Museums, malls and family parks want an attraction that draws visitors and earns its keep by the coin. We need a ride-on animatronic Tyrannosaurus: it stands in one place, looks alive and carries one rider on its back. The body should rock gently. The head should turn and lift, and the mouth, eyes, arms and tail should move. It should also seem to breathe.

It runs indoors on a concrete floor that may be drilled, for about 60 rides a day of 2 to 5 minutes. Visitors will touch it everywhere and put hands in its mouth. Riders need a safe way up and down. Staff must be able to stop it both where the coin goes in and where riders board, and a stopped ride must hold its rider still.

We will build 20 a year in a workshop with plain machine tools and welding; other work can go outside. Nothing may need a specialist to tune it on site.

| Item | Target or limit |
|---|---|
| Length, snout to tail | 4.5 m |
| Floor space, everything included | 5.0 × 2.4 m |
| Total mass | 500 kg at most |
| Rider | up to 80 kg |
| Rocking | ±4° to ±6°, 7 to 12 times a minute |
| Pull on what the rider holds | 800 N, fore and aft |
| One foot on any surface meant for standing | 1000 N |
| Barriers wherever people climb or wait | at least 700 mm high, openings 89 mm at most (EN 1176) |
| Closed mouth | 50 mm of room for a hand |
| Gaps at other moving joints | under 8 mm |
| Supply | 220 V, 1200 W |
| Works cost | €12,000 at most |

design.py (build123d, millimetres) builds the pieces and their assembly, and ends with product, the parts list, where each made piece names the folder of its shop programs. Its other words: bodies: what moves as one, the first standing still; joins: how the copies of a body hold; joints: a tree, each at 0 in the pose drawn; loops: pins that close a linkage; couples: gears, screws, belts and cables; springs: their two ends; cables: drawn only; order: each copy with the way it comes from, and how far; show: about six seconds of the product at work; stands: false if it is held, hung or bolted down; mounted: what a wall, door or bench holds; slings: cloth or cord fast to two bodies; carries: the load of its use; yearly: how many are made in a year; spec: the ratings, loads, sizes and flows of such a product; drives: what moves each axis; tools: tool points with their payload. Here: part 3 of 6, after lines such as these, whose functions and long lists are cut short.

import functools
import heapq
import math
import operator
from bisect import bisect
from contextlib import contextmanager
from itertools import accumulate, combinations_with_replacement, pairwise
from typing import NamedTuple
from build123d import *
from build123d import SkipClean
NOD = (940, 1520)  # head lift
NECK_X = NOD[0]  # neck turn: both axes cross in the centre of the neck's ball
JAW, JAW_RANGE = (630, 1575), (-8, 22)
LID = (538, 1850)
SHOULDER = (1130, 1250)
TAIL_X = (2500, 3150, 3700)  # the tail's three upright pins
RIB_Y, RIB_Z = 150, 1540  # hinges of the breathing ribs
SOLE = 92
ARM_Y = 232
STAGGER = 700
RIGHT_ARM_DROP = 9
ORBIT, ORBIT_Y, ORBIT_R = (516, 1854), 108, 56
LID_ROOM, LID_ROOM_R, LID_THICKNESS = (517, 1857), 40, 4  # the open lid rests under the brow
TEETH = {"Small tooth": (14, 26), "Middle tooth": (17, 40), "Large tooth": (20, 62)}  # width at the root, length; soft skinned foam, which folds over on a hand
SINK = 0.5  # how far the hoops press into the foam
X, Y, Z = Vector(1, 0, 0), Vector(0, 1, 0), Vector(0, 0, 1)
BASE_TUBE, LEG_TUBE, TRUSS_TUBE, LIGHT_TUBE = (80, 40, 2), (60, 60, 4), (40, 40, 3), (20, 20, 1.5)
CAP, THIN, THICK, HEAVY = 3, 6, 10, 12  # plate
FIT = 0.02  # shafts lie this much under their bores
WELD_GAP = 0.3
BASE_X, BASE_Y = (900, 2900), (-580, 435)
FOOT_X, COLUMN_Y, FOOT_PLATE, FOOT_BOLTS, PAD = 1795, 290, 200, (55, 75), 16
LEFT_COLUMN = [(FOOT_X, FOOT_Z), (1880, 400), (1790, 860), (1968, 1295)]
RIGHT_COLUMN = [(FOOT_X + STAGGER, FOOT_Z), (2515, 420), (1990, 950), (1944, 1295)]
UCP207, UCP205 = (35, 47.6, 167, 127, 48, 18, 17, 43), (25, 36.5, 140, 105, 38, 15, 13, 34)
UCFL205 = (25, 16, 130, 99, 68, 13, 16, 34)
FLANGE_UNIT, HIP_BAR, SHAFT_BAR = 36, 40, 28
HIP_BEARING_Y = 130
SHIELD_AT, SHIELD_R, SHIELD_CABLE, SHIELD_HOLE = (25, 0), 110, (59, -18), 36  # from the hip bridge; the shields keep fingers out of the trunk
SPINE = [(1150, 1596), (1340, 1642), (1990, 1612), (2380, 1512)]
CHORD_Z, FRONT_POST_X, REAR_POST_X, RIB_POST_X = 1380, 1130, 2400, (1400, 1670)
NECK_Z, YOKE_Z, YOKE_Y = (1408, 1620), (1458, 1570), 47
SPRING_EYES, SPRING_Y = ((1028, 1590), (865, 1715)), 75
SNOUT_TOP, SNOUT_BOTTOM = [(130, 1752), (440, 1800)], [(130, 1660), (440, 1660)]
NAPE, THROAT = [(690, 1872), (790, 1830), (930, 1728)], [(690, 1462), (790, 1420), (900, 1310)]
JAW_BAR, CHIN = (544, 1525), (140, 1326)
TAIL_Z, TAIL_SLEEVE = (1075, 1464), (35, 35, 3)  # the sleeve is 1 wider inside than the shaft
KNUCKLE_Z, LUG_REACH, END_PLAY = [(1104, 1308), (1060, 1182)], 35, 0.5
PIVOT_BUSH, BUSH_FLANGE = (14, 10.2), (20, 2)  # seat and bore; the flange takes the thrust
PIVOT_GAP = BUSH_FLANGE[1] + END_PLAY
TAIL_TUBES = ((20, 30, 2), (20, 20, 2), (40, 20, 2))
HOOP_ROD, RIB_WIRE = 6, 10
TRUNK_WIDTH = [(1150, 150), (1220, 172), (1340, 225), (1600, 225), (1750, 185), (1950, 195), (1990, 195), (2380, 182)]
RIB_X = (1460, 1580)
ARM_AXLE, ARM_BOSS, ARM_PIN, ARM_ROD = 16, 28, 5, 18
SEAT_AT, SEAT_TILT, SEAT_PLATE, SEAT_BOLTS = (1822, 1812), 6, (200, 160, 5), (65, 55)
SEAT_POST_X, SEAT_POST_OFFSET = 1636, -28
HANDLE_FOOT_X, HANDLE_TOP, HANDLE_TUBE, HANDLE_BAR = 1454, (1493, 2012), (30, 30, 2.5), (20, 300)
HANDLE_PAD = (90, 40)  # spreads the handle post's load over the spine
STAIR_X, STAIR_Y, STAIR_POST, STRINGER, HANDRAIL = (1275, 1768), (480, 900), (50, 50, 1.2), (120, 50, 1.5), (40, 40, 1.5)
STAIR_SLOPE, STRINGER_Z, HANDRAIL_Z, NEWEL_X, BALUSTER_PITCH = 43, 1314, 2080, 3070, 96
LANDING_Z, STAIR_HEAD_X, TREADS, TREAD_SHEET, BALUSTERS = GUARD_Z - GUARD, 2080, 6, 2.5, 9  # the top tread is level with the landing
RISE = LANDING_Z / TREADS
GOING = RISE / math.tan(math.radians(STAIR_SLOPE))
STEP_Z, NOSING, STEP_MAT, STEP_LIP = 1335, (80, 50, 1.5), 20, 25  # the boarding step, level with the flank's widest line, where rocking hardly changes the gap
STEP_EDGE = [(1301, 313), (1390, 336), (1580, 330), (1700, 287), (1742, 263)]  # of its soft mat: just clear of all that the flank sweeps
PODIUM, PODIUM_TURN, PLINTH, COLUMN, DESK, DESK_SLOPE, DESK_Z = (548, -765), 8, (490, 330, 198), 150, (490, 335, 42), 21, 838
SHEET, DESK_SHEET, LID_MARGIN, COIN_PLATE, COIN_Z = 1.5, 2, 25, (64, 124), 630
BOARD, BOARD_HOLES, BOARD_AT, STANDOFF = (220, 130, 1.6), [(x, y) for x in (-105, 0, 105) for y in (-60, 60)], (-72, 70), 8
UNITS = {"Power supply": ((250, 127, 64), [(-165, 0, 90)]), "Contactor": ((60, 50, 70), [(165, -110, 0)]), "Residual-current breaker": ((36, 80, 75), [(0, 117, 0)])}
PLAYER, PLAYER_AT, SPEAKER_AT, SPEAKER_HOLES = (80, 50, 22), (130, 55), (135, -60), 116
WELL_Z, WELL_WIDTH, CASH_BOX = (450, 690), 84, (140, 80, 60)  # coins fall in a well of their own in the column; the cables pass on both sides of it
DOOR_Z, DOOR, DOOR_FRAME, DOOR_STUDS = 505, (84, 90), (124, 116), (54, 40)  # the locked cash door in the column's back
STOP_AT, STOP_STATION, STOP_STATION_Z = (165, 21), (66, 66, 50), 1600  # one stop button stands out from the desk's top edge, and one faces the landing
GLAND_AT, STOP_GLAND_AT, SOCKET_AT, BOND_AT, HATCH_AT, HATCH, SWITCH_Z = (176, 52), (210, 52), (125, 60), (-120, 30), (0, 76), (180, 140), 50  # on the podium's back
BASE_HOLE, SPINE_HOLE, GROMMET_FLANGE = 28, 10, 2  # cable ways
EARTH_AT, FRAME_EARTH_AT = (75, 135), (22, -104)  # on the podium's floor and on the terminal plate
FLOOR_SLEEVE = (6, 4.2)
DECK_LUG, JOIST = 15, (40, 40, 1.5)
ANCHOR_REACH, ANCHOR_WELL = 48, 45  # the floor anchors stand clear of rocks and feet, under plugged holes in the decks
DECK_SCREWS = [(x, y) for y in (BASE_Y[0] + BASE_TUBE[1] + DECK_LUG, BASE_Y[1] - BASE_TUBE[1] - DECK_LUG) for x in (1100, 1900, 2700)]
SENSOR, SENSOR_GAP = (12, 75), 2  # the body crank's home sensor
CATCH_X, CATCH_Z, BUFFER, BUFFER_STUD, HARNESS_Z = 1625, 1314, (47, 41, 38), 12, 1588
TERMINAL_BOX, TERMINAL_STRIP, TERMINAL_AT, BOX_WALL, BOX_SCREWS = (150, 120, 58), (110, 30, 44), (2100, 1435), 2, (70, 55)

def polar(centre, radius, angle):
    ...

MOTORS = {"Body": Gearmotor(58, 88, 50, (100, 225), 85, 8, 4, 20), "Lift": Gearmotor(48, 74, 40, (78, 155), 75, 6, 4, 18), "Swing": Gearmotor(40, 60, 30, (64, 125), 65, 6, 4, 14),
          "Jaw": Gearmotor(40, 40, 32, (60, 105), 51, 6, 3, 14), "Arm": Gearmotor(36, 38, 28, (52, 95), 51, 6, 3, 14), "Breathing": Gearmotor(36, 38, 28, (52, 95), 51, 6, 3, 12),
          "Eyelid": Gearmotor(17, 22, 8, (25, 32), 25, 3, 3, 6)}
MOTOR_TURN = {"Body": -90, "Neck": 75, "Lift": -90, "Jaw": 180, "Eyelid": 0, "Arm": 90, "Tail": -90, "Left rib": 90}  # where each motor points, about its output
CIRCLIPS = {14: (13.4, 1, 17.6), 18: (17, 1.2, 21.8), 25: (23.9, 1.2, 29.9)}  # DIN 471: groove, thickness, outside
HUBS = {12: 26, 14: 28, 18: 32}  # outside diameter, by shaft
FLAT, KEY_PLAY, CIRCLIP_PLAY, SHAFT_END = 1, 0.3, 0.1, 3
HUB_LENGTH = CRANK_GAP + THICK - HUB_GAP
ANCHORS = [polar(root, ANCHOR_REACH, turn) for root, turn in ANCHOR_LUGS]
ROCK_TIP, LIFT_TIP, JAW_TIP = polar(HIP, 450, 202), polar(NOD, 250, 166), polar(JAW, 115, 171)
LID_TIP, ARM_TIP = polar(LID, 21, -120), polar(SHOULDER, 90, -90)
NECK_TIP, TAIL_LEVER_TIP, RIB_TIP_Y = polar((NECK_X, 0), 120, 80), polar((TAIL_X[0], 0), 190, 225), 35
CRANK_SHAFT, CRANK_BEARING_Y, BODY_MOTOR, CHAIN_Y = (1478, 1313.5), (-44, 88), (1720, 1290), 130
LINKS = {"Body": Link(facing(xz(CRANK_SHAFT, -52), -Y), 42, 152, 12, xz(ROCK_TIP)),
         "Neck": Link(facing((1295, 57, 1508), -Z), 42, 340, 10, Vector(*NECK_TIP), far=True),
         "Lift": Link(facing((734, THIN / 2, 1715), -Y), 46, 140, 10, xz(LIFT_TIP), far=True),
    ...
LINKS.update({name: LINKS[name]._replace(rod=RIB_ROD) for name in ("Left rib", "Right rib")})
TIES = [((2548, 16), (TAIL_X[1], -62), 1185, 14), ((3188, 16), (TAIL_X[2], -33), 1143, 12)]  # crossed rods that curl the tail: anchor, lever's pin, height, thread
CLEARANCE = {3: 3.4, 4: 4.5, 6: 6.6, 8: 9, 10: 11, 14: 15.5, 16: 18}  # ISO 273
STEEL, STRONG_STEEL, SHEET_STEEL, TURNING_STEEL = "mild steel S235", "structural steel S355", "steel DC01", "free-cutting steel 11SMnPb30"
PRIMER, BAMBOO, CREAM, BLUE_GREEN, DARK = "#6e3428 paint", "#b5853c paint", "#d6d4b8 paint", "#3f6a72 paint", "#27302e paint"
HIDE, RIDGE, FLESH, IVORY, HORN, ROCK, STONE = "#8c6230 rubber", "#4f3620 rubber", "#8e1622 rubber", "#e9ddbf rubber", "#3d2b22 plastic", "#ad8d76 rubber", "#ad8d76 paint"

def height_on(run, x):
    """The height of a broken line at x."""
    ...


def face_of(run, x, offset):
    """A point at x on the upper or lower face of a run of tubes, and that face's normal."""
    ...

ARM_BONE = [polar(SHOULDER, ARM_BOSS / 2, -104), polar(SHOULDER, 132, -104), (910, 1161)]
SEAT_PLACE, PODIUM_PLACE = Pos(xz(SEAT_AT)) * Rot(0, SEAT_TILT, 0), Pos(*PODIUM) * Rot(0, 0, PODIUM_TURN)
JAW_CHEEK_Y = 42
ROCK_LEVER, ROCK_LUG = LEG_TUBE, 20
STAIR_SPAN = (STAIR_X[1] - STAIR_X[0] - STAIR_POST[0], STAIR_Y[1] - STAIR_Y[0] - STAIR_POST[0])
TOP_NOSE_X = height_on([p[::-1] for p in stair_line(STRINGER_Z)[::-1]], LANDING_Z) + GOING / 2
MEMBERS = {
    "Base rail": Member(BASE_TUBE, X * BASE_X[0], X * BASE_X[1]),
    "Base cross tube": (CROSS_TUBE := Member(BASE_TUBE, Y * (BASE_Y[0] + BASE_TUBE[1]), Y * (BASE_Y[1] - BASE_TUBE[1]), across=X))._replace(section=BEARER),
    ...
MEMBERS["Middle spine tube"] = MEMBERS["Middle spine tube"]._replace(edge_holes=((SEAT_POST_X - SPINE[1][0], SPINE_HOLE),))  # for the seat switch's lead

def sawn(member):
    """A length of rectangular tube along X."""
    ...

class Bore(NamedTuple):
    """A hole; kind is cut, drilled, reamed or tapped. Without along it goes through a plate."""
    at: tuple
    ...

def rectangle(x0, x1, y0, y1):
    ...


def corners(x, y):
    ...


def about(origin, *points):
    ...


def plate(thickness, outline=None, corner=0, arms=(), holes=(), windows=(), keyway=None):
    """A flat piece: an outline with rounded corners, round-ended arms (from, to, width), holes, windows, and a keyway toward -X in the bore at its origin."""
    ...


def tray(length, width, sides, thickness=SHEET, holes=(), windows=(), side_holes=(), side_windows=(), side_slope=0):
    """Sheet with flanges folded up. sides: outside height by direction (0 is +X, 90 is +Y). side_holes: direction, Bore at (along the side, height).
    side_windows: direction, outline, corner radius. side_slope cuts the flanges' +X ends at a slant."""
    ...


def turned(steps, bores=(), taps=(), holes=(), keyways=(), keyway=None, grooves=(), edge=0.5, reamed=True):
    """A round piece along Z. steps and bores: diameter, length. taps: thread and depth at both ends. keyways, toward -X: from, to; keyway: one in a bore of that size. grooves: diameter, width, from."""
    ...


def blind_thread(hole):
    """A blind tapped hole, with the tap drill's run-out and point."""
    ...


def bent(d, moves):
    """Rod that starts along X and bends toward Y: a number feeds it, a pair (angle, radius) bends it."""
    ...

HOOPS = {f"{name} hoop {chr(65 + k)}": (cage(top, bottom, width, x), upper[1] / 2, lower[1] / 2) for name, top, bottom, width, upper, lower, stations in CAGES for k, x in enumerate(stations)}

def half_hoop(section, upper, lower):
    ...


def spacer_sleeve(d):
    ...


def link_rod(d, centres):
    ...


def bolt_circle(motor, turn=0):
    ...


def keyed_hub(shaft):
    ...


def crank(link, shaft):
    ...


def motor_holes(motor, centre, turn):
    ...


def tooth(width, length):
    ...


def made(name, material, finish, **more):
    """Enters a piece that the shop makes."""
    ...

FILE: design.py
@made("Large tooth", "foam", IVORY)
def make_large_tooth():
    return tooth(*TEETH["Large tooth"])


# Sawn tubes
@made("Base rail", STEEL, PRIMER)
def make_base_rail():
    return sawn(MEMBERS["Base rail"])


@made("Base cross tube", STEEL, PRIMER)
def make_base_cross_tube():
    return sawn(MEMBERS["Base cross tube"])


@made("Base end tube", STEEL, PRIMER)
def make_base_end_tube():
    return sawn(MEMBERS["Base end tube"])


@made("Middle joist", STEEL, PRIMER)
def make_middle_joist():
    return sawn(MEMBERS["Middle joist"])


@made("Front joist", STEEL, PRIMER)
def make_front_joist():
    return sawn(MEMBERS["Front joist"])


@made("Rear joist", STEEL, PRIMER)
def make_rear_joist():
    return sawn(MEMBERS["Rear joist"])


@made("Heel joist", STEEL, PRIMER)
def make_heel_joist():
    return sawn(MEMBERS["Heel joist"])


@made("Left foot tube", STEEL, PRIMER)
def make_left_foot_tube():
    return sawn(MEMBERS["Left foot tube"])


@made("Left shin tube", STEEL, PRIMER)
def make_left_shin_tube():
    return sawn(MEMBERS["Left shin tube"])


@made("Left thigh tube", STEEL, PRIMER)
def make_left_thigh_tube():
    return sawn(MEMBERS["Left thigh tube"])


@made("Right foot tube", STEEL, PRIMER)
def make_right_foot_tube():
    return sawn(MEMBERS["Right foot tube"])


@made("Right shin tube", STEEL, PRIMER)
def make_right_shin_tube():
    return sawn(MEMBERS["Right shin tube"])


@made("Right thigh tube", STEEL, PRIMER)
def make_right_thigh_tube():
    return sawn(MEMBERS["Right thigh tube"])


@made("Hip bridge", STEEL, PRIMER)
def make_hip_bridge():
    return sawn(MEMBERS["Hip bridge"])


@made("Rock lever", STEEL, PRIMER)
def make_rock_lever():
    return sawn(MEMBERS["Rock lever"])


@made("Front spine tube", STEEL, PRIMER)
def make_front_spine_tube():
    return sawn(MEMBERS["Front spine tube"])


@made("Middle spine tube", STEEL, PRIMER)
def make_middle_spine_tube():
    return sawn(MEMBERS["Middle spine tube"])


@made("Rear spine tube", STEEL, PRIMER)
def make_rear_spine_tube():
    return sawn(MEMBERS["Rear spine tube"])


@made("Lower chord", STEEL, PRIMER)
def make_lower_chord():
    return sawn(MEMBERS["Lower chord"])


@made("Front post", STEEL, PRIMER)
def make_front_post():
    return sawn(MEMBERS["Front post"])


@made("Rear post", STEEL, PRIMER)
def make_rear_post():
    return sawn(MEMBERS["Rear post"])


@made("Chest post", STEEL, PRIMER)
def make_chest_post():
    return sawn(MEMBERS["Chest post"])


@made("Waist post", STEEL, PRIMER)
def make_waist_post():
    return sawn(MEMBERS["Waist post"])


@made("Hip post", STEEL, PRIMER)
def make_hip_post():
    return sawn(MEMBERS["Hip post"])


@made("Front brace", STEEL, PRIMER)
def make_front_brace():
    return sawn(MEMBERS["Front brace"])


@made("Rear brace", STEEL, PRIMER)
def make_rear_brace():
    return sawn(MEMBERS["Rear brace"])


@made("Tail motor hanger", STEEL, PRIMER)
def make_tail_motor_hanger():
    return sawn(MEMBERS["Tail motor hanger"])


@made("Catch post", STEEL, PRIMER)
def make_catch_post():
    return sawn(MEMBERS["Catch post"])


@made("Seat post", STEEL, DARK)
def make_seat_post():
    return sawn(MEMBERS["Seat post"])


@made("Handle post", STRONG_STEEL, BLUE_GREEN)
def make_handle_post():
    return sawn(MEMBERS["Handle post"])


@made("Front keel tube", STEEL, PRIMER)
def make_front_keel_tube():
    return sawn(MEMBERS["Front keel tube"])


@made("Rear keel tube", STEEL, PRIMER)
def make_rear_keel_tube():
    return sawn(MEMBERS["Rear keel tube"])


@made("Snout tube", STEEL, PRIMER)
def make_snout_tube():
    return sawn(MEMBERS["Snout tube"])


@made("Palate tube", STEEL, PRIMER)
def make_palate_tube():
    return sawn(MEMBERS["Palate tube"])


@made("Nose tube", STEEL, PRIMER)
def make_nose_tube():
    return sawn(MEMBERS["Nose tube"])


@made("Crown tube", STEEL, PRIMER)
def make_crown_tube():
    return sawn(MEMBERS["Crown tube"])


@made("Nape tube", STEEL, PRIMER)
def make_nape_tube():
    return sawn(MEMBERS["Nape tube"])


@made("Upper throat tube", STEEL, PRIMER)
def make_upper_throat_tube():
    return sawn(MEMBERS["Upper throat tube"])


@made("Lower throat tube", STEEL, PRIMER)
def make_lower_throat_tube():
    return sawn(MEMBERS["Lower throat tube"])


@made("Jaw cross tube", STEEL, PRIMER)
def make_jaw_cross_tube():
    return sawn(MEMBERS["Jaw cross tube"])


@made("Jaw tube", STEEL, PRIMER)
def make_jaw_tube():
    return sawn(MEMBERS["Jaw tube"])


@made("Tail root sleeve", STRONG_STEEL, PRIMER)
def make_tail_root_sleeve():
    return sawn(MEMBERS["Tail root sleeve"])


@made("Tail root upper tube", STRONG_STEEL, PRIMER)
def make_tail_root_upper_tube():
    return sawn(MEMBERS["Tail root upper tube"])


@made("Tail root lower tube", STRONG_STEEL, PRIMER)
def make_tail_root_lower_tube():
    return sawn(MEMBERS["Tail root lower tube"])


@made("Tail middle upper tube", STRONG_STEEL, PRIMER)
def make_tail_middle_upper_tube():
    return sawn(MEMBERS["Tail middle upper tube"])


@made("Tail middle lower tube", STRONG_STEEL, PRIMER)
def make_tail_middle_lower_tube():
    return sawn(MEMBERS["Tail middle lower tube"])


@made("Tail root end post", STRONG_STEEL, PRIMER)
def make_tail_root_end_post():
    return sawn(MEMBERS["Tail root end post"])


@made("Tail middle end post", STRONG_STEEL, PRIMER)
def make_tail_middle_end_post():
    return sawn(MEMBERS["Tail middle end post"])


@made("Tail tip tube", STRONG_STEEL, PRIMER)
def make_tail_tip_tube():
    return sawn(MEMBERS["Tail tip tube"])


@made("Tall stair post", STEEL, BAMBOO)
def make_tall_stair_post():
    return sawn(MEMBERS["Tall stair post"])


@made("Tall head post", STEEL, BAMBOO)
def make_tall_head_post():
    return sawn(MEMBERS["Tall head post"])


@made("Head rail", STEEL, BAMBOO)
def make_head_rail():
    return sawn(MEMBERS["Head rail"])


@made("Guard bar", STEEL, BAMBOO)
def make_guard_bar():
    return sawn(MEMBERS["Guard bar"])


@made("Long stair rail", STEEL, BAMBOO)
def make_long_stair_rail():
    return sawn(MEMBERS["Long stair rail"])


@made("Landing nosing", STEEL, BAMBOO)
def make_landing_nosing():
    return sawn(MEMBERS["Landing nosing"])


@made("Short stair rail", STEEL, BAMBOO)
def make_short_stair_rail():
    return sawn(MEMBERS["Short stair rail"])


@made("Stringer", STEEL, BAMBOO)
def make_stringer():
    return sawn(MEMBERS["Stringer"])


@made("Handrail", STEEL, BAMBOO)
def make_handrail():
    return sawn(MEMBERS["Handrail"])


@made("Plinth stiffener", STEEL, CREAM)
def make_plinth_stiffener():
    return sawn(MEMBERS["Plinth stiffener"])


@made("Newel", STEEL, BAMBOO)
def make_newel():
    return sawn(MEMBERS["Newel"])


@made("Baluster", STEEL, BAMBOO)
def make_baluster():
    return sawn(MEMBERS["Baluster"])


# Hoops
@made("Snout hoop A", STEEL, PRIMER)
def make_snout_hoop_a():
    return half_hoop(*HOOPS["Snout hoop A"])


@made("Snout hoop B", STEEL, PRIMER)
def make_snout_hoop_b():
    return half_hoop(*HOOPS["Snout hoop B"])


@made("Neck hoop A", STEEL, PRIMER)
def make_neck_hoop_a():
    return half_hoop(*HOOPS["Neck hoop A"])


@made("Neck hoop B", STEEL, PRIMER)
def make_neck_hoop_b():
    return half_hoop(*HOOPS["Neck hoop B"])


@made("Neck hoop C", STEEL, PRIMER)
def make_neck_hoop_c():
    return half_hoop(*HOOPS["Neck hoop C"])


@made("Trunk hoop A", STEEL, PRIMER)
def make_trunk_hoop_a():
    return half_hoop(*HOOPS["Trunk hoop A"])


@made("Trunk hoop B", STEEL, PRIMER)
def make_trunk_hoop_b():
    return half_hoop(*HOOPS["Trunk hoop B"])


@made("Trunk hoop C", STEEL, PRIMER)
def make_trunk_hoop_c():
    return half_hoop(*HOOPS["Trunk hoop C"])


@made("Trunk hoop D", STEEL, PRIMER)
def make_trunk_hoop_d():
    return half_hoop(*HOOPS["Trunk hoop D"])


@made("Trunk hoop E", STEEL, PRIMER)
def make_trunk_hoop_e():
    return half_hoop(*HOOPS["Trunk hoop E"])


@made("Trunk hoop F", STEEL, PRIMER)
def make_trunk_hoop_f():
    return half_hoop(*HOOPS["Trunk hoop F"])


@made("Trunk hoop G", STEEL, PRIMER)
def make_trunk_hoop_g():
    return half_hoop(*HOOPS["Trunk hoop G"])


@made("Trunk hoop H", STEEL, PRIMER)
def make_trunk_hoop_h():
    return half_hoop(*HOOPS["Trunk hoop H"])


@made("Trunk hoop I", STEEL, PRIMER)
def make_trunk_hoop_i():
    return half_hoop(*HOOPS["Trunk hoop I"])


@made("Tail root hoop A", STEEL, PRIMER)
def make_tail_root_hoop_a():
    return half_hoop(*HOOPS["Tail root hoop A"])


@made("Tail root hoop B", STEEL, PRIMER)
def make_tail_root_hoop_b():
    return half_hoop(*HOOPS["Tail root hoop B"])


@made("Tail root hoop C", STEEL, PRIMER)
def make_tail_root_hoop_c():
    return half_hoop(*HOOPS["Tail root hoop C"])


@made("Tail root hoop D", STEEL, PRIMER)
def make_tail_root_hoop_d():
    return half_hoop(*HOOPS["Tail root hoop D"])


@made("Tail middle hoop A", STEEL, PRIMER)
def make_tail_middle_hoop_a():
    return half_hoop(*HOOPS["Tail middle hoop A"])


@made("Tail middle hoop B", STEEL, PRIMER)
def make_tail_middle_hoop_b():
    return half_hoop(*HOOPS["Tail middle hoop B"])


@made("Tail middle hoop C", STEEL, PRIMER)
def make_tail_middle_hoop_c():
    return half_hoop(*HOOPS["Tail middle hoop C"])


# Cranks, rods and spacers
@made("Body crank", STRONG_STEEL, "zinc steel")
def make_body_crank():
    return crank(LINKS["Body"], UCP205[0])


@made("Neck crank", STRONG_STEEL, "zinc steel")
def make_neck_crank():
    return crank(LINKS["Neck"], MOTORS["Swing"].shaft)


@made("Lift crank", STRONG_STEEL, "zinc steel")
def make_lift_crank():
    return crank(LINKS["Lift"], MOTORS["Lift"].shaft)


@made("Jaw crank", STRONG_STEEL, "zinc steel")
def make_jaw_crank():
    return crank(LINKS["Jaw"], MOTORS["Jaw"].shaft)


@made("Eyelid crank", STRONG_STEEL, "zinc steel")
def make_eyelid_crank():
    return crank(LINKS["Eyelid"], MOTORS["Eyelid"].shaft)


@made("Arm crank", STRONG_STEEL, "zinc steel")
def make_arm_crank():
    return crank(LINKS["Arm"], MOTORS["Arm"].shaft)


@made("Tail crank", STRONG_STEEL, "zinc steel")
def make_tail_crank():
    return crank(LINKS["Tail"], MOTORS["Swing"].shaft)


@made("Small crank hub", STRONG_STEEL, "zinc steel")
def make_small_crank_hub():
    return keyed_hub(MOTORS["Swing"].shaft)


@made("Large crank hub", STRONG_STEEL, "zinc steel")
def make_large_crank_hub():
    return keyed_hub(MOTORS["Lift"].shaft)


@made("Body rod", STEEL, "zinc steel")
def make_body_rod():
    return link_rod(LINKS["Body"].size, LINKS["Body"].rod)


@made("Neck rod", STEEL, "zinc steel")
def make_neck_rod():
    return link_rod(LINKS["Neck"].size, LINKS["Neck"].rod)


@made("Lift rod", STEEL, "zinc steel")
def make_lift_rod():
    return link_rod(LINKS["Lift"].size, LINKS["Lift"].rod)


@made("Jaw rod", STEEL, "zinc steel")
def make_jaw_rod():
    return link_rod(LINKS["Jaw"].size, LINKS["Jaw"].rod)


@made("Eyelid rod", STEEL, "zinc steel")
def make_eyelid_rod():
    return link_rod(LINKS["Eyelid"].size, LINKS["Eyelid"].rod)


@made("Arm rod", STEEL, "zinc steel")
def make_arm_rod():
    return link_rod(LINKS["Arm"].size, LINKS["Arm"].rod)


@made("Tail rod", STEEL, "zinc steel")
def make_tail_rod():
    return link_rod(LINKS["Tail"].size, LINKS["Tail"].rod)


@made("Left rib rod", STEEL, "zinc steel")
def make_left_rib_rod():
    return link_rod(LINKS["Left rib"].size, LINKS["Left rib"].rod)


@made("Right rib rod", STEEL, "zinc steel")
def make_right_rib_rod():
    return link_rod(LINKS["Right rib"].size, LINKS["Right rib"].rod)


@made("Tail middle tie rod", STEEL, "zinc steel")
def make_tail_middle_tie_rod():
    return link_rod(TIES[0][3], math.dist(*TIES[0][:2]))


@made("Tail tip tie rod", STEEL, "zinc steel")
def make_tail_tip_tie_rod():
    return link_rod(TIES[1][3], math.dist(*TIES[1][:2]))


@made("Spacer 3", TURNING_STEEL, "zinc steel")
def make_spacer_3():
    return spacer_sleeve(3)


@made("Spacer 6", TURNING_STEEL, "zinc steel")
def make_spacer_6():
    return spacer_sleeve(6)


@made("Spacer 10", TURNING_STEEL, "zinc steel")
def make_spacer_10():
    return spacer_sleeve(10)


@made("Spacer 12", TURNING_STEEL, "zinc steel")
def make_spacer_12():
    return spacer_sleeve(12)


@made("Spacer 14", TURNING_STEEL, "zinc steel")
def make_spacer_14():
    return spacer_sleeve(14)


# Base and legs
@made("Anchor lug", STEEL, PRIMER)
def make_anchor_lug():
    return plate(THICK, [(0, -60), (ANCHOR_REACH + 26, -26), (ANCHOR_REACH + 26, 26), (0, 60)], holes=[Bore((ANCHOR_REACH, 0), CLEARANCE[16])])


@made("Deck lug", STEEL, PRIMER)
def make_deck_lug():
    return plate(THIN, corners(DECK_LUG, DECK_LUG), 3, holes=[Bore((0, 0), 6, "tapped")])


@made("Foot pad", STEEL, PRIMER)
def make_foot_pad():
    return plate(PAD, corners(FOOT_PLATE / 2 + 10, FOOT_PLATE / 2), 10, holes=[Bore(p, 16, "tapped") for p in corners(*FOOT_BOLTS)], windows=[(rectangle(-50, CABLE_HOLE[0] + CABLE_WAY / 2, -40, 40), CABLE_WAY / 2)])


CABLE_HOLE, CABLE_WAY = (62, 0), 50


@made("Foot plate", STEEL, PRIMER)
def make_foot_plate():
    return plate(HEAVY, corners(FOOT_PLATE / 2, FOOT_PLATE / 2), 10, holes=[Bore(p, CLEARANCE[16]) for p in corners(*FOOT_BOLTS)] + [Bore(CABLE_HOLE, CABLE_WAY)])


def gusset(column):
    lean = (column[1][0] - column[0][0]) / (column[1][1] - column[0][1])
    heel = -LEG_TUBE[0] / 2 * math.hypot(1, lean)
    return plate(THIN, [(-92, 0), (heel, 0), (heel + 110 * lean, 110), (heel + 110 * lean - 8, 110), (-92, 8)])


@made("Left gusset", STEEL, PRIMER)
def make_left_gusset():
    return gusset(LEFT_COLUMN)


@made("Right gusset", STEEL, PRIMER)
def make_right_gusset():
    return gusset(RIGHT_COLUMN)


def hip_shield(holes=()):
    half = (LEG_TUBE[0] + WELD_GAP) / 2
    return plate(CAP, [polar(SHIELD_AT, SHIELD_R, 30 * k) for k in range(12)], 20, holes=holes, windows=[(corners(half, half), 2 * LEG_TUBE[2])])


@made("Left hip shield", STEEL, PRIMER)
def make_left_hip_shield():
    return hip_shield([Bore(SHIELD_CABLE, SHIELD_HOLE)])


@made("Right hip shield", STEEL, PRIMER)
def make_right_hip_shield():
    return hip_shield()


@made("Hip bearing pad", STEEL, PRIMER)
def make_hip_bearing_pad():
    return plate(THICK, corners(95, 32), 8, holes=[Bore((side * UCP207[3] / 2, 0), CLEARANCE[14]) for side in (-1, 1)])


@made("Rock lever lug", STEEL, PRIMER)
def make_rock_lever_lug():
    return plate(ROCK_LUG, arms=[((0, 0), (105, 27), 36)], holes=[Bore((0, 0), 12, "tapped")])


def end_cap(section, thickness=CAP, holes=(), slope=0):
    """Closes a tube; slope is the slant of its cut."""
    width, depth, wall = section
    return plate(thickness, corners(width / 2 / math.cos(math.radians(slope)), depth / 2), 2 * wall, holes=holes)


HOOK_BEND = 12


# Trunk
@made("Hip cheek", STEEL, PRIMER)
def make_hip_cheek():
    return plate(THIN, [(-35, -38), (35, -38), (95, 28), (95, 54), (14, 130), (-14, 130), (-95, 54), (-95, 28)], 8, holes=[Bore((0, 0), HIP_BAR + WELD_GAP)])


HIP_SHAFT, CRANK_SHAFT_Y = 2 * HIP_BEARING_Y + 64, (-94, 153)


@made("Hip shaft", STRONG_STEEL, PRIMER)
def make_hip_shaft():
    journal = (UCP207[0] - FIT, 50)
    return turned([journal, (HIP_BAR, HIP_SHAFT - 2 * journal[1]), journal], edge=1)


@made("Crank bearing plate", STEEL, PRIMER)
def make_crank_bearing_plate():
    near, far = CRANK_BEARING_Y
    return plate(THICK, rectangle(-74, 74, near - UCP205[4] / 2, far + UCP205[4] / 2), 8, holes=[Bore((side * UCP205[3] / 2, y), CLEARANCE[10]) for side in (-1, 1) for y in CRANK_BEARING_Y])


KEY_LENGTH, KEY_FROM_END = 28, 4


@made("Crank shaft", "steel C45", "blackened steel")
def make_crank_shaft():
    length = CRANK_SHAFT_Y[1] - CRANK_SHAFT_Y[0]
    near, far = (abs(end - bearing) + 20.5 for end, bearing in zip(CRANK_SHAFT_Y, CRANK_BEARING_Y))
    groove, width = CIRCLIPS[UCP205[0]][0], CIRCLIPS[UCP205[0]][1] + CIRCLIP_PLAY
    return turned([(UCP205[0] - FIT, far), (SHAFT_BAR, length - near - far), (UCP205[0] - FIT, near)], keyways=[(z, z + KEY_LENGTH) for z in (KEY_FROM_END, length - KEY_FROM_END - KEY_LENGTH)],
                  grooves=[(groove, width, z) for z in (SHAFT_END - width, length - SHAFT_END)])


@made("Body motor plate", STEEL, PRIMER)
def make_body_motor_plate():
    slots = [(rectangle(x - 10, x + 10, y - 5, y + 5), 4) for x, y in bolt_circle(MOTORS["Body"])]  # the motor slides in them to tension the chain
    return plate(THICK, rectangle(-55, 55, -52, CHORD_Z + 12 - BODY_MOTOR[1]), 10, windows=slots)


@made("Catch pad", STEEL, PRIMER)
def make_catch_pad():
    return end_cap(TRUSS_TUBE, THICK, [Bore((0, 0), BUFFER_STUD, "tapped")])


@made("Sensor bracket", STEEL, PRIMER)
def make_sensor_bracket():
    return plate(CAP, rectangle(-13, 44, -14, 14), 4, holes=[Bore((0, 0), SENSOR[0] + 0.5)])


@made("Belly boss", STEEL, PRIMER)
def make_belly_boss():
    return end_cap(LIGHT_TUBE, HEAVY, [Bore((0, 0), 6, "tapped")])


@made("Cable hook", STEEL, PRIMER)
def make_cable_hook():
    return bent(HOOP_ROD, [52, (180, HOOK_BEND), 36])


def flange_holes(centre=(0, 0), bore=32):
    return [Bore(centre, bore), *(Bore((centre[0] + side * UCFL205[3] / 2, centre[1]), CLEARANCE[14]) for side in (-1, 1))]


def bearing_shelf(reach, taper=0):
    """Carries a flange unit, reach away from a post; over the taper it narrows to the post's width."""
    edge = [(68, 16), (35, 34), (taper - reach, 34)] + [(-reach, TRUSS_TUBE[1] / 2)] * (taper > 0)
    return plate(THICK, [(x, -y) for x, y in edge[::-1]] + edge, holes=flange_holes())


@made("Lower neck shelf", STEEL, PRIMER)
def make_lower_neck_shelf():
    return bearing_shelf(FRONT_POST_X - TRUSS_TUBE[0] / 2 - NECK_X)


@made("Upper neck shelf", STEEL, PRIMER)
def make_upper_neck_shelf():
    return bearing_shelf(FRONT_POST_X + TRUSS_TUBE[0] / 2 - NECK_X, TRUSS_TUBE[0])


@made("Tail shelf", STEEL, PRIMER)
def make_tail_shelf():
    return bearing_shelf(TAIL_X[0] - REAR_POST_X - TRUSS_TUBE[0] / 2)


@made("Neck motor plate", STEEL, PRIMER)
def make_neck_motor_plate():
    centre = tuple(LINKS["Neck"].face.origin)
    front, back = SPINE[0][0], RIB_POST_X[0] - TRUSS_TUBE[0] / 2
    outline = about(centre, (front, -20), (back, -20), (back, 30), (centre[0] + 40, 104), (centre[0] - 40, 104), (centre[0] - 70, 20), (front, 20))
    return plate(THIN, outline, holes=motor_holes(MOTORS["Swing"], (0, 0), -MOTOR_TURN["Neck"]))


@made("Tail motor plate", STEEL, PRIMER)
def make_tail_motor_plate():
    back = REAR_POST_X - TRUSS_TUBE[0] / 2 - LINKS["Tail"].face.origin.X
    return plate(THIN, [(-130, -28), (-40, -42), (40, -42), (back, -24), (back, 18), (40, 42), (-40, 42), (-130, 22)], holes=motor_holes(MOTORS["Swing"], (0, 0), 0))

@made("Arm motor plate", STEEL, PRIMER)
def make_arm_motor_plate():
    return plate(THIN, rectangle(-38, 38, -38, CHORD_Z + 10 - LINKS["Arm"].face.origin.Z), 10, holes=motor_holes(MOTORS["Arm"], (0, 0), MOTOR_TURN["Arm"]))


@made("Breathing motor plate", STEEL, PRIMER)
def make_breathing_motor_plate():
    foot = CHORD_Z + TRUSS_TUBE[0] / 2 - LINKS["Left rib"].face.origin.Z
    return plate(THIN, rectangle(-38, 38, foot, 32), 10, holes=motor_holes(MOTORS["Breathing"], (0, 0), MOTOR_TURN["Left rib"]))


@made("Rib hanger", STEEL, PRIMER)
def make_rib_hanger():
    return plate(THIN, arms=[((-RIB_Y, 0), (RIB_Y, 0), 34)], holes=[h for side in (-1, 1) for h in (Bore((side * RIB_Y, 0), PIVOT_BUSH[0], "reamed"), Bore((side * RIB_TIP_Y, 0), 16))])


RIB_BAR_X = (RIB_POST_X[0] + TRUSS_TUBE[0] / 2 + THIN + PIVOT_GAP, RIB_POST_X[1] - TRUSS_TUBE[0] / 2 - THIN - PIVOT_GAP)


@made("Rib bar", STEEL, PRIMER)
def make_rib_bar():
    return turned([(16, RIB_BAR_X[1] - RIB_BAR_X[0])], taps=(8, 16))


@made("Rib lever", STEEL, PRIMER)
def make_rib_lever():
    pin = (RIB_Y - RIB_TIP_Y, 0)
    return plate(THICK, arms=[((0, 0), (10, 0), 32), ((0, 0), pin, 18)], holes=[Bore((0, 0), 16 + WELD_GAP), Bore(pin, 6, "tapped")])


RIB_DROOP, RIB_BEND = 30, 60


@made("Rib", STRONG_STEEL, PRIMER)
def make_rib():
    reach = height_on(TRUNK_WIDTH, RIB_X[0]) + SINK - RIB_WIRE / 2 - RIB_Y - RIB_BEND * (1 - math.sin(math.radians(RIB_DROOP)))
    return bent(RIB_WIRE, [reach / math.cos(math.radians(RIB_DROOP)) - 8, (90 - RIB_DROOP, RIB_BEND), 185])


@made("Eccentric", TURNING_STEEL, "zinc steel")
def make_eccentric():
    """Its screw clamps both rod ends' balls and their spacers into one stiff pin."""
    shaft, link = MOTORS["Breathing"].shaft, LINKS["Left rib"]
    d, length = HUBS[shaft], HUB_LENGTH + link.lift
    return turned([(d, length)], holes=[Bore((0, 0, 0), shaft, "milled", Z, HUB_LENGTH + 1), Bore((-d / 2, 0, HUB_LENGTH - THICK / 2), 5, "tapped", X, d / 2), Bore((link.crank, 0, length), 6, "tapped", -Z, 12)])


@made("Terminal plate", STEEL, PRIMER)
def make_terminal_plate():
    return plate(THIN, [(-78, 14), (-78, -14), (-40, -32), (-34, -116), (34, -116), (40, -32), (78, -14), (78, 14)], 6, holes=[Bore(p, 4, "tapped") for p in (*feet_of(TERMINAL_STRIP, 0, 0), FRAME_EARTH_AT)])


ARM_SLEEVE, ARM_HUB, ARM_HUB_Y, ARM_PIN_AT, ARM_LEVER_Y = 130, 30, ARM_Y - 12, 23, 75
ARM_SHAFT = 2 * (ARM_HUB_Y + ARM_HUB)


@made("Arm sleeve", STEEL, PRIMER)
def make_arm_sleeve():
    return turned([(ARM_BOSS, ARM_SLEEVE)], [(20, ARM_SLEEVE)])


@made("Arm bush", "phosphor bronze", "bronze")
def make_arm_bush():
    return turned([(26, 4.5), (20.06, 16)], [(ARM_AXLE + 0.1, 20.5)])  # the bore closes a little as it is pressed in


@made("Arm shaft", "steel C45", "blackened steel")
def make_arm_shaft():
    pins = [(-ARM_HUB_Y - ARM_PIN_AT, 0), (-ARM_LEVER_Y, 0), (ARM_LEVER_Y - THICK / 2 + ARM_PIN_AT, 0), (ARM_HUB_Y + ARM_PIN_AT, -RIGHT_ARM_DROP)]
    return turned([(ARM_AXLE - FIT, ARM_SHAFT)], holes=[Bore((*polar((0, 0), -ARM_AXLE / 2, turn), ARM_SHAFT / 2 + y), ARM_PIN, "drilled", (*polar((0, 0), 1, turn), 0), ARM_AXLE) for y, turn in pins])


@made("Arm hub", STRONG_STEEL, PRIMER)
def make_arm_hub():
    return turned([(ARM_BOSS, ARM_HUB)], [(ARM_AXLE, ARM_HUB)], holes=[Bore((-ARM_BOSS / 2, 0, ARM_PIN_AT), ARM_PIN, "drilled", X, ARM_BOSS)])


@made("Arm lever", STEEL, "zinc steel")
def make_arm_lever():
    tip = about(SHOULDER, ARM_TIP)[0]
    return plate(THICK, arms=[((0, 0), tip, ARM_BOSS)], holes=[Bore((0, 0), ARM_AXLE, "reamed"), Bore(tip, 10.1, "drilled"), Bore((-ARM_BOSS / 2, 0, THICK / 2), ARM_PIN, "drilled", X, ARM_BOSS)])


@made("Arm bone", STRONG_STEEL, PRIMER)
def make_arm_bone():
    a, b, c = (complex(*p) for p in ARM_BONE)
    elbow, radius = abs(math.atan2(((c - b) / (b - a)).imag, ((c - b) / (b - a)).real)), 1.5 * ARM_ROD
    short = radius * math.tan(elbow / 2)
    return bent(ARM_ROD, [abs(b - a) - short, (math.degrees(elbow), radius), abs(c - b) - short])


@made("Seat plate", STEEL, DARK)
def make_seat_plate():
    return plate(SEAT_PLATE[2], corners(SEAT_PLATE[0] / 2, SEAT_PLATE[1] / 2), 20, holes=[Bore(p, CLEARANCE[8]) for p in corners(*SEAT_BOLTS)] + [Bore((SEAT_POST_OFFSET, 0), SPINE_HOLE)])


@made("Handle bar", STRONG_STEEL, BLUE_GREEN)
def make_handle_bar():
    return turned([HANDLE_BAR], edge=2)


@made("Handle pad", STEEL, PRIMER)
def make_handle_pad():
    return plate(THIN, corners(HANDLE_PAD[0] / 2, HANDLE_PAD[1] / 2), 6)


@made("Handle post cap", STEEL, BLUE_GREEN)
def make_handle_post_cap():
    return end_cap(HANDLE_TUBE)


# Neck and head
JOURNAL = (UCFL205[0] - FIT, 34.5)


@made("Neck shaft", STRONG_STEEL, PRIMER)
def make_neck_shaft():
    """One of the yoke's two stubs, which a jig holds in line for welding."""
    return turned([JOURNAL, (SHAFT_BAR, YOKE_Z[0] - NECK_Z[0] - 2 - JOURNAL[1])], edge=1)


@made("Yoke floor", STEEL, PRIMER)
def make_yoke_floor():
    tip = about((NECK_X, 0), NECK_TIP)[0]
    return plate(THICK, corners(32, YOKE_Y + THICK + 5), 6, [((0, 0), tip, 30)], [Bore((0, 0), SHAFT_BAR + WELD_GAP), Bore(tip, 10.1, "drilled")])


@made("Yoke roof", STEEL, PRIMER)
def make_yoke_roof():
    return plate(THICK, corners(24, YOKE_Y), holes=[Bore((0, 0), SHAFT_BAR + WELD_GAP)])


def yoke_side(arms=(), holes=()):
    outline = about(NOD, (868, 1500), (906, 1486), (912, YOKE_Z[0]), (968, YOKE_Z[0]), (974, 1486), (1012, 1500), (1046, 1588), (1038, 1604), (1016, 1604), (998, 1582), (912, 1582), (906, 1554), (868, 1540))
    return plate(THICK, outline, 4, arms, [*flange_holes(), Bore(about(NOD, SPRING_EYES[0])[0], 8, "tapped"), *holes])


@made("Left yoke side", STEEL, PRIMER)
def make_left_yoke_side():
    tip = about(NOD, LIFT_TIP)[0]
    return yoke_side([((0, 0), tip, 36)], [Bore(tip, 10.1, "drilled")])


@made("Right yoke side", STEEL, PRIMER)
def make_right_yoke_side():
    return yoke_side()


NOD_HUB, NOD_PIN_Y, NOD_PIN_TURN, NOD_SHAFT = (45, 2 * YOKE_Y - 4), -22, 35, 2 * (YOKE_Y + THICK + FLANGE_UNIT + 2)
JAW_HOUSING, JAW_BEARING, LID_SLEEVE, LID_Y = (42, 80), (15, 32, 9), (16, 56), ORBIT_Y + 11
SKULL_X = SNOUT_TOP[1][0] + THIN


@made("Head plate", STRONG_STEEL, PRIMER)
def make_head_plate():
    edge = lambda run, offset, *xs: [(x, face_of(run, x, offset * LIGHT_TUBE[0] / 2)[0].Z) for x in xs]
    outline = [(SKULL_X, 1645), (555, 1645), (592, 1565), (615, 1540), (670, 1525), *edge(THROAT, 1, 700, 785), (850, 1464), (945, 1478), (974, 1502), (974, 1538), (945, 1556), (862, 1560), (840, 1588), (840, 1668), (876, 1688), (905, 1688),
               *edge(NAPE, -1, 915, 800, 780, 700), (640, 1866), (520, 1868), (SKULL_X, 1814)]
    windows = [[(682, 1555), (725, 1490), (770, 1475), (775, 1655), (682, 1655)], [(600, 1630), (655, 1630), (665, 1790), (592, 1790)]]
    holes = [Bore(about(NOD, at)[0], d + WELD_GAP) for at, d in ((NOD, NOD_HUB[0]), (JAW, JAW_HOUSING[0]), (LID, LID_SLEEVE[0]), (SPRING_EYES[1], 16))]
    for name in ("Lift", "Jaw", "Eyelid"):
        centre = LINKS[name].face.origin
        holes += motor_holes(MOTORS[name], about(NOD, (centre.X, centre.Z))[0], MOTOR_TURN[name])
    return plate(THIN, about(NOD, *outline), holes=holes, windows=[(about(NOD, *w), 10) for w in windows])


@made("Head gusset", STEEL, PRIMER)
def make_head_gusset():
    return plate(THICK, [(0, 0), (100, 0), (100, 4), (10, 19), (0, 19)])


@made("Snout pad", STEEL, PRIMER)
def make_snout_pad():
    return end_cap(LIGHT_TUBE, THIN)


def nod_pin_hole(d, length):
    return Bore((*polar((0, 0), -d / 2, NOD_PIN_TURN), length / 2 + NOD_PIN_Y), 8, "drilled", (*polar((0, 0), 1, NOD_PIN_TURN), 0), d)


@made("Head hub", STEEL, PRIMER)
def make_head_hub():
    d, length = NOD_HUB
    return turned([NOD_HUB], [(UCFL205[0], length)], holes=[nod_pin_hole(d, length)], edge=1)


@made("Head shaft", "steel C45", "blackened steel")
def make_head_shaft():
    d = UCFL205[0]
    return turned([(d - FIT, NOD_SHAFT)], holes=[nod_pin_hole(d, NOD_SHAFT)], edge=1)


SPRING_BAR = 2 * (YOKE_Y + THICK)


@made("Spring bar", STEEL, PRIMER)
def make_spring_bar():
    return turned([(16, SPRING_BAR)], taps=(8, 16))


@made("Jaw bearing housing", STEEL, PRIMER)
def make_jaw_bearing_housing():
    _, outside, width = JAW_BEARING
    seat = (outside - 0.02, width)  # N7
    return turned([JAW_HOUSING], [seat, (outside - 4, JAW_HOUSING[1] - 2 * width), seat])


@made("Jaw pin", "steel C45", "blackened steel")
def make_jaw_pin():
    between = JAW_HOUSING[1] - 2 * JAW_BEARING[2]
    journal = (JAW_BEARING[0] + 0.01, JAW_CHEEK_Y - between / 2)  # m5
    return turned([journal, (19, between), journal], taps=(6, 13))


def jaw_cheek(arms=(), holes=()):
    return plate(THICK, arms=[((0, 0), about(JAW, JAW_BAR)[0], 36), *arms], holes=[Bore((0, 0), 6.1, "drilled"), *holes])


@made("Left jaw cheek", STEEL, PRIMER)
def make_left_jaw_cheek():
    tip = about(JAW, JAW_TIP)[0]
    return jaw_cheek([((0, 0), tip, 26)], [Bore(tip, 6.1, "drilled")])


@made("Right jaw cheek", STEEL, PRIMER)
def make_right_jaw_cheek():
    return jaw_cheek()


@made("Eyelid sleeve", STEEL, PRIMER)
def make_eyelid_sleeve():
    return turned([LID_SLEEVE], [(10, LID_SLEEVE[1])])


@made("Eyelid bush", "brass C360", "brass")
def make_eyelid_bush():
    return turned([(14, 2.5), (10.04, 10)], [(6.1, 12.5)], edge=0.3)


LID_SHAFT = 2 * (LID_Y + LID_THICKNESS)


@made("Eyelid shaft", "stainless steel 304", "stainless steel")
def make_eyelid_shaft():
    return bent(6, [LID_SHAFT])


@made("Eyelid lever", STEEL, "zinc steel")
def make_eyelid_lever():
    tip = (math.dist(LID, LID_TIP), 0)
    return plate(THIN, arms=[((0, 0), tip, 16)], holes=[Bore((0, 0), 6.02, "reamed"), Bore(tip, 3.1, "drilled"), Bore((-8, 0, THIN / 2), 3, "tapped", X, 8)])


# Tail
@made("Tail shaft", STRONG_STEEL, PRIMER)
def make_tail_shaft():
    return turned([JOURNAL, (SHAFT_BAR, TAIL_Z[1] - TAIL_Z[0] - 4 - 2 * JOURNAL[1]), JOURNAL], edge=1)


@made("Tail sleeve cap", STEEL, PRIMER)
def make_tail_sleeve_cap():
    """Centres the shaft in its sleeve."""
    return plate(CAP, corners(TAIL_SLEEVE[0] / 2 + CAP, TAIL_SLEEVE[1] / 2 + CAP), 6, holes=[Bore((0, 0), SHAFT_BAR + WELD_GAP)])


@made("Tail lever", STRONG_STEEL, PRIMER)
def make_tail_lever():
    tip, half = about((TAIL_X[0], 0), TAIL_LEVER_TIP)[0], (TAIL_SLEEVE[0] + WELD_GAP) / 2
    return plate(THICK, corners(26, 26), 12, [((0, 0), tip, 40)], [Bore(tip, 10.1, "drilled")], [(corners(half, half), 4)])


@made("Root tie anchor", STRONG_STEEL, PRIMER)
def make_root_tie_anchor():
    pin, post = about((TAIL_X[0], 0), TIES[0][0])[0], REAR_POST_X - TAIL_X[0]
    return plate(HEAVY, rectangle(post - 18, post + 18, TRUSS_TUBE[1] / 2, 48), 0, [((post, 40), (0, 46), 32), ((0, 46), pin, 30)], [Bore(pin, TIES[0][3], "tapped")])


@made("Middle tie anchor", STRONG_STEEL, PRIMER)
def make_middle_tie_anchor():
    pin = about((TAIL_X[1], 0), TIES[1][0])[0]
    return plate(HEAVY, rectangle(-LUG_REACH - 15, 15 - LUG_REACH, TAIL_TUBES[0][1] / 2, 32), 0, [((-LUG_REACH, 31), (5, 34), 26), ((5, 34), pin, 25)], [Bore(pin, TIES[1][3], "tapped")])


@made("Tail lug", STEEL, PRIMER)
def make_tail_lug():
    return plate(THIN, arms=[((-LUG_REACH, 0), (0, 0), 30)], holes=[Bore((0, 0), PIVOT_BUSH[0], "reamed")])


@made("Pivot bush", "acetal (POM)", "white plastic")
def make_pivot_bush():
    """Runs dry. The lugs are reamed in line after welding, and its play takes up the run-out of the two pivot screws."""
    return turned([BUSH_FLANGE, (PIVOT_BUSH[0] + 0.06, THIN)], [(PIVOT_BUSH[1], BUSH_FLANGE[1] + THIN)], edge=0.3, reamed=False)


def knuckle(k):
    length = KNUCKLE_Z[k][1] - KNUCKLE_Z[k][0] - 2 * PIVOT_GAP
    holes = [Bore((x, 0, 0), 8, "tapped", way, 16) for x, way in ((0, X), (length, -X))]
    with BuildPart() as part:
        Box(length, *LIGHT_TUBE[:2], align=(Align.MIN, Align.CENTER, Align.CENTER))
        add([blind_thread(hole) for hole in holes], mode=Mode.SUBTRACT)
    part.part.drawing = dict(section=LIGHT_TUBE[:2], length=length, holes=holes)
    return part.part


@made("Tail middle knuckle", STEEL, PRIMER)
def make_tail_middle_knuckle():
    return knuckle(0)


@made("Tail tip knuckle", STEEL, PRIMER)
def make_tail_tip_knuckle():
    return knuckle(1)


def tie_lever(k):
    """A collar round the knuckle, with an arm for the tie rod."""
    (_, (_, y), _, d), half = TIES[k], (LIGHT_TUBE[0] + WELD_GAP) / 2
    return plate(HEAVY, corners(20, 20), 8, [((0, 0), (0, y), 2 * d + 6)], [Bore((0, y), d, "tapped")], [(corners(half, half), 0.5)])


@made("Tail middle lever", STRONG_STEEL, PRIMER)
def make_tail_middle_lever():
    return tie_lever(0)


@made("Tail tip lever", STRONG_STEEL, PRIMER)
def make_tail_tip_lever():
    return tie_lever(1)


# Stair and ground
@made("Stair foot", STEEL, BAMBOO)
def make_stair_foot():
    return plate(THIN, rectangle(-70, 35, -35, 35), 8, holes=[Bore((-48, 0), 14)])


@made("Stair post cap", STEEL, BAMBOO)
def make_stair_post_cap():
    return end_cap(STAIR_POST)


@made("Handrail cap", STEEL, BAMBOO)
def make_handrail_cap():
    return end_cap(HANDRAIL, slope=STAIR_SLOPE)


@made("Tread", STEEL, BAMBOO)
def make_tread():
    """Upside down, with the riser under its nose, which stands on the next tread. Sand in the paint gives grip."""
    return tray(GOING + TREAD_LAP, STAIR_SPAN[1], {0: RISE}, TREAD_SHEET)


TREAD_LAP, LANDING_LAP = 6, 40


@made("Landing", STEEL, BAMBOO)
def make_landing():
    """It laps under the lowest rails, which are its kerb, and meets the top tread."""
    half, y = STAIR_POST[0] / 2 + 1, STAIR_SPAN[1] / 2 - 1
    front, rear, wide = STAIR_X[0] + half, STAIR_X[1], y + LANDING_LAP
    side = [(front - LANDING_LAP, y), (front, y), (front, wide), (rear - half, wide), (rear - half, y), (rear + half, y), (rear + half, wide), (TOP_NOSE_X - GOING - TREAD_LAP, wide)]
    return plate(CAP, about((rear, 0), *side, *((u, -v) for u, v in side[::-1])))


def step_outline(setback):
    back = STAIR_Y[0] + STAIR_POST[0] / 2 - 5
    return about((STAIR_X[0], STAIR_Y[0]), *((x, y + setback) for x, y in STEP_EDGE), (STEP_EDGE[-1][0], back), (STEP_EDGE[0][0], back))


@made("Boarding step", STEEL, BAMBOO)
def make_boarding_step():
    return plate(THIN, step_outline(STEP_LIP), 6)


@made("Step mat", "foam", "#b5853c rubber")
def make_step_mat():
    return plate(STEP_MAT, step_outline(0), 6)  # firm EVA


@made("Stop station plate", STEEL, BAMBOO)
def make_stop_station_plate():
    return plate(FLOOR_SHEET, rectangle(-55, 55, -30, 76), 6, holes=[Bore(p, 4, "tapped") for p in feet_of(STOP_STATION, 0, 0)])


def deck(edge_y):
    """One of two boards that meet round the legs."""
    side = math.copysign(LEG_TUBE[1] / 2 + 4, edge_y)
    notch = lambda x, y: [(x - 95, y), (x - 95, y + side), (x + 80, y + side), (x + 80, y)]
    middle = FOOT_X + STAGGER / 2 - 100
    return plate(SOLE - BASE_TUBE[0], [(BASE_X[0], edge_y), (BASE_X[0], -COLUMN_Y), *notch(FOOT_X, -COLUMN_Y), (middle, -COLUMN_Y), (middle + 300, COLUMN_Y), *notch(FOOT_X + STAGGER, COLUMN_Y), (BASE_X[1], COLUMN_Y), (BASE_X[1], edge_y)],
                 holes=[Bore(p, CLEARANCE[6], "drilled") for p in DECK_SCREWS if p[1] * edge_y > 0] + [Bore(p, ANCHOR_WELL) for p in ANCHORS if p[1] * edge_y > 0])


@made("Rock deck", "plywood", STONE)
def make_rock_deck():
    return deck(BASE_Y[0])


@made("Turf deck", "plywood", "#2f5229 paint")
def make_turf_deck():
    return deck(BASE_Y[1])


# Podium
def feet_of(size, x, y, turn=0):
    return [polar((x, y), side * (size[0] / 2 + 10), turn) for side in (-1, 1)]


FLOOR_SHEET, FLOOR_PLAY, PILOT = 4, 2, 3.2  # the play covers two bends, the welded plinth and four coats
FLOOR_SCREWS = [(y, 24) for y in (-140, 140)]  # in both ends of the plinth
HATCH_SCREWS = [(HATCH_AT[0] + x, HATCH_AT[1] + z) for x, z in corners(HATCH[0] / 2 - 9, HATCH[1] / 2 - 9)]
SOCKET_SCREWS = [(SOCKET_AT[0] + x, SOCKET_AT[1] + z) for x, z in corners(24, 24)]
COIN_SCREWS, LID_SCREWS = corners(26.5, 55), corners(DESK[0] / 2 - LID_MARGIN - 22, DESK[1] / 2 - LID_MARGIN - 18)
DESK_SEAT = Pos(0, 0, DESK_Z) * Rot(DESK_SLOPE, 0, 0) * Pos(0, 0, -DESK[2])
DESK_PLACE = PODIUM_PLACE * DESK_SEAT
SPEAKER_SCREWS = [(SPEAKER_AT[0], SPEAKER_AT[1] + side * SPEAKER_HOLES / 2) for side in (-1, 1)]


def column_height(y):
    """From the plinth to the desk's underside, y behind the podium's middle."""
    return DESK_SEAT.position.Z + (y - DESK_SEAT.position.Y) * math.tan(math.radians(DESK_SLOPE)) - PLINTH[2]


@made("Podium floor", STEEL, CREAM)
def make_podium_floor():
    feet = [p for size, spots in UNITS.values() for spot in spots for p in feet_of(size, *spot)] + [EARTH_AT]
    return tray(PLINTH[0] - 2 * SHEET - FLOOR_PLAY, PLINTH[1] - 2 * SHEET - 2, {0: 36, 180: 36}, FLOOR_SHEET, [Bore(p, 4, "tapped") for p in feet] + [Bore(p, CLEARANCE[10]) for p in corners(85, 105)],
                side_holes=[(way, Bore(p, 4, "tapped")) for way in (0, 180) for p in FLOOR_SCREWS])


@made("Plinth", SHEET_STEEL, CREAM)
def make_plinth():
    back = [*((p, 16.4) for p in (GLAND_AT, STOP_GLAND_AT)), (SOCKET_AT, 49), (BOND_AT, CLEARANCE[4]), *((p, PILOT) for p in HATCH_SCREWS + SOCKET_SCREWS)]
    hatch = [(HATCH_AT[0] + x, PLINTH[2] - HATCH_AT[1] + z) for x, z in corners(HATCH[0] / 2 - 18, HATCH[1] / 2 - 18)]
    vents = [(270, rectangle(-225, -135, z - 2, z + 2), 1.5) for z in range(30, 171, 10)]  # behind the power supply's fan
    return tray(*PLINTH[:2], {90: PLINTH[2], 270: PLINTH[2]}, windows=[(corners(60, 60), 10)], side_holes=[(270, Bore((x, PLINTH[2] - z), d)) for (x, z), d in back], side_windows=[(270, hatch, 6), *vents])


@made("Plinth end", SHEET_STEEL, CREAM)
def make_plinth_end():
    return plate(SHEET, rectangle(SHEET - PLINTH[1] / 2, PLINTH[1] / 2 - SHEET, 0, PLINTH[2] - SHEET), 2, holes=[Bore(p, FLOOR_SLEEVE[0] + 0.4) for p in FLOOR_SCREWS])


@made("Service hatch", SHEET_STEEL, CREAM)
def make_service_hatch():
    """With vents, and a window through which a finger works the mains switch."""
    vents = [(rectangle(-60, 60, z - 2, z + 2), 1.5) for z in range(6, 47, 8)]
    switch = [(x, z + SWITCH_Z - HATCH_AT[1]) for x, z in corners(16, 20)]
    return plate(SHEET, corners(HATCH[0] / 2, HATCH[1] / 2), 6, holes=[Bore(p, 5) for p in about(HATCH_AT, *HATCH_SCREWS)], windows=[*vents, (switch, 3)])


WELL_DEPTH = COLUMN - 2 * SHEET - 1  # clear of the back by less than a coin's thickness


@made("Coin well side", SHEET_STEEL, CREAM)
def make_coin_well_side():
    return plate(SHEET, rectangle(0, WELL_DEPTH, -10, WELL_Z[1] - WELL_Z[0]), 2)


@made("Coin well floor", SHEET_STEEL, CREAM)
def make_coin_well_floor():
    return plate(SHEET, rectangle(-WELL_WIDTH / 2, WELL_WIDTH / 2, 0, WELL_DEPTH), 2)


@made("Cash box", SHEET_STEEL, CREAM)
def make_cash_box():
    return tray(*CASH_BOX[:2], dict.fromkeys((0, 180, 90, 270), CASH_BOX[2]))  # it lifts out through the cash door


@made("Column", SHEET_STEEL, CREAM)
def make_column():
    height = column_height(-COLUMN / 2)
    coin = COIN_Z - PLINTH[2] - height / 2
    return tray(height, COLUMN, dict.fromkeys((90, 270), COLUMN - SHEET), holes=[Bore((coin + z, x), PILOT) for x, z in COIN_SCREWS], windows=[(rectangle(coin - 51, coin + 51, -21, 21), 1)], side_slope=DESK_SLOPE)


@made("Column back", SHEET_STEEL, CREAM)
def make_column_back():
    foot = (0, PLINTH[2] - DOOR_Z)
    return plate(SHEET, rectangle(-COLUMN / 2, COLUMN / 2, 0, column_height(COLUMN / 2 - SHEET)), holes=[Bore(p, CLEARANCE[4]) for p in about(foot, *corners(*DOOR_STUDS))],
                 windows=[(about(foot, *corners(DOOR[0] / 2, DOOR[1] / 2)), 2)])


@made("Desk", SHEET_STEEL, CREAM)
def make_desk():
    grille = [Bore(polar(SPEAKER_AT, 14 * k, 60 * i / k), 6) for k in (1, 2, 3) for i in range(6 * k)]
    holes = [Bore((BOARD_AT[0] + x, BOARD_AT[1] + y), 4.2) for x, y in BOARD_HOLES] + [Bore(p, CLEARANCE[4]) for p in SPEAKER_SCREWS + feet_of(PLAYER, *PLAYER_AT)]
    return tray(*DESK[:2], dict.fromkeys((0, 180, 90, 270), DESK[2] - SHEET), DESK_SHEET, holes=holes + grille, windows=[(rectangle(-62, 62, -80, -5), 10)],
                side_holes=[(90, Bore((-STOP_AT[0], STOP_AT[1]), 22.3))])  # IEC 60947-5-1 hole
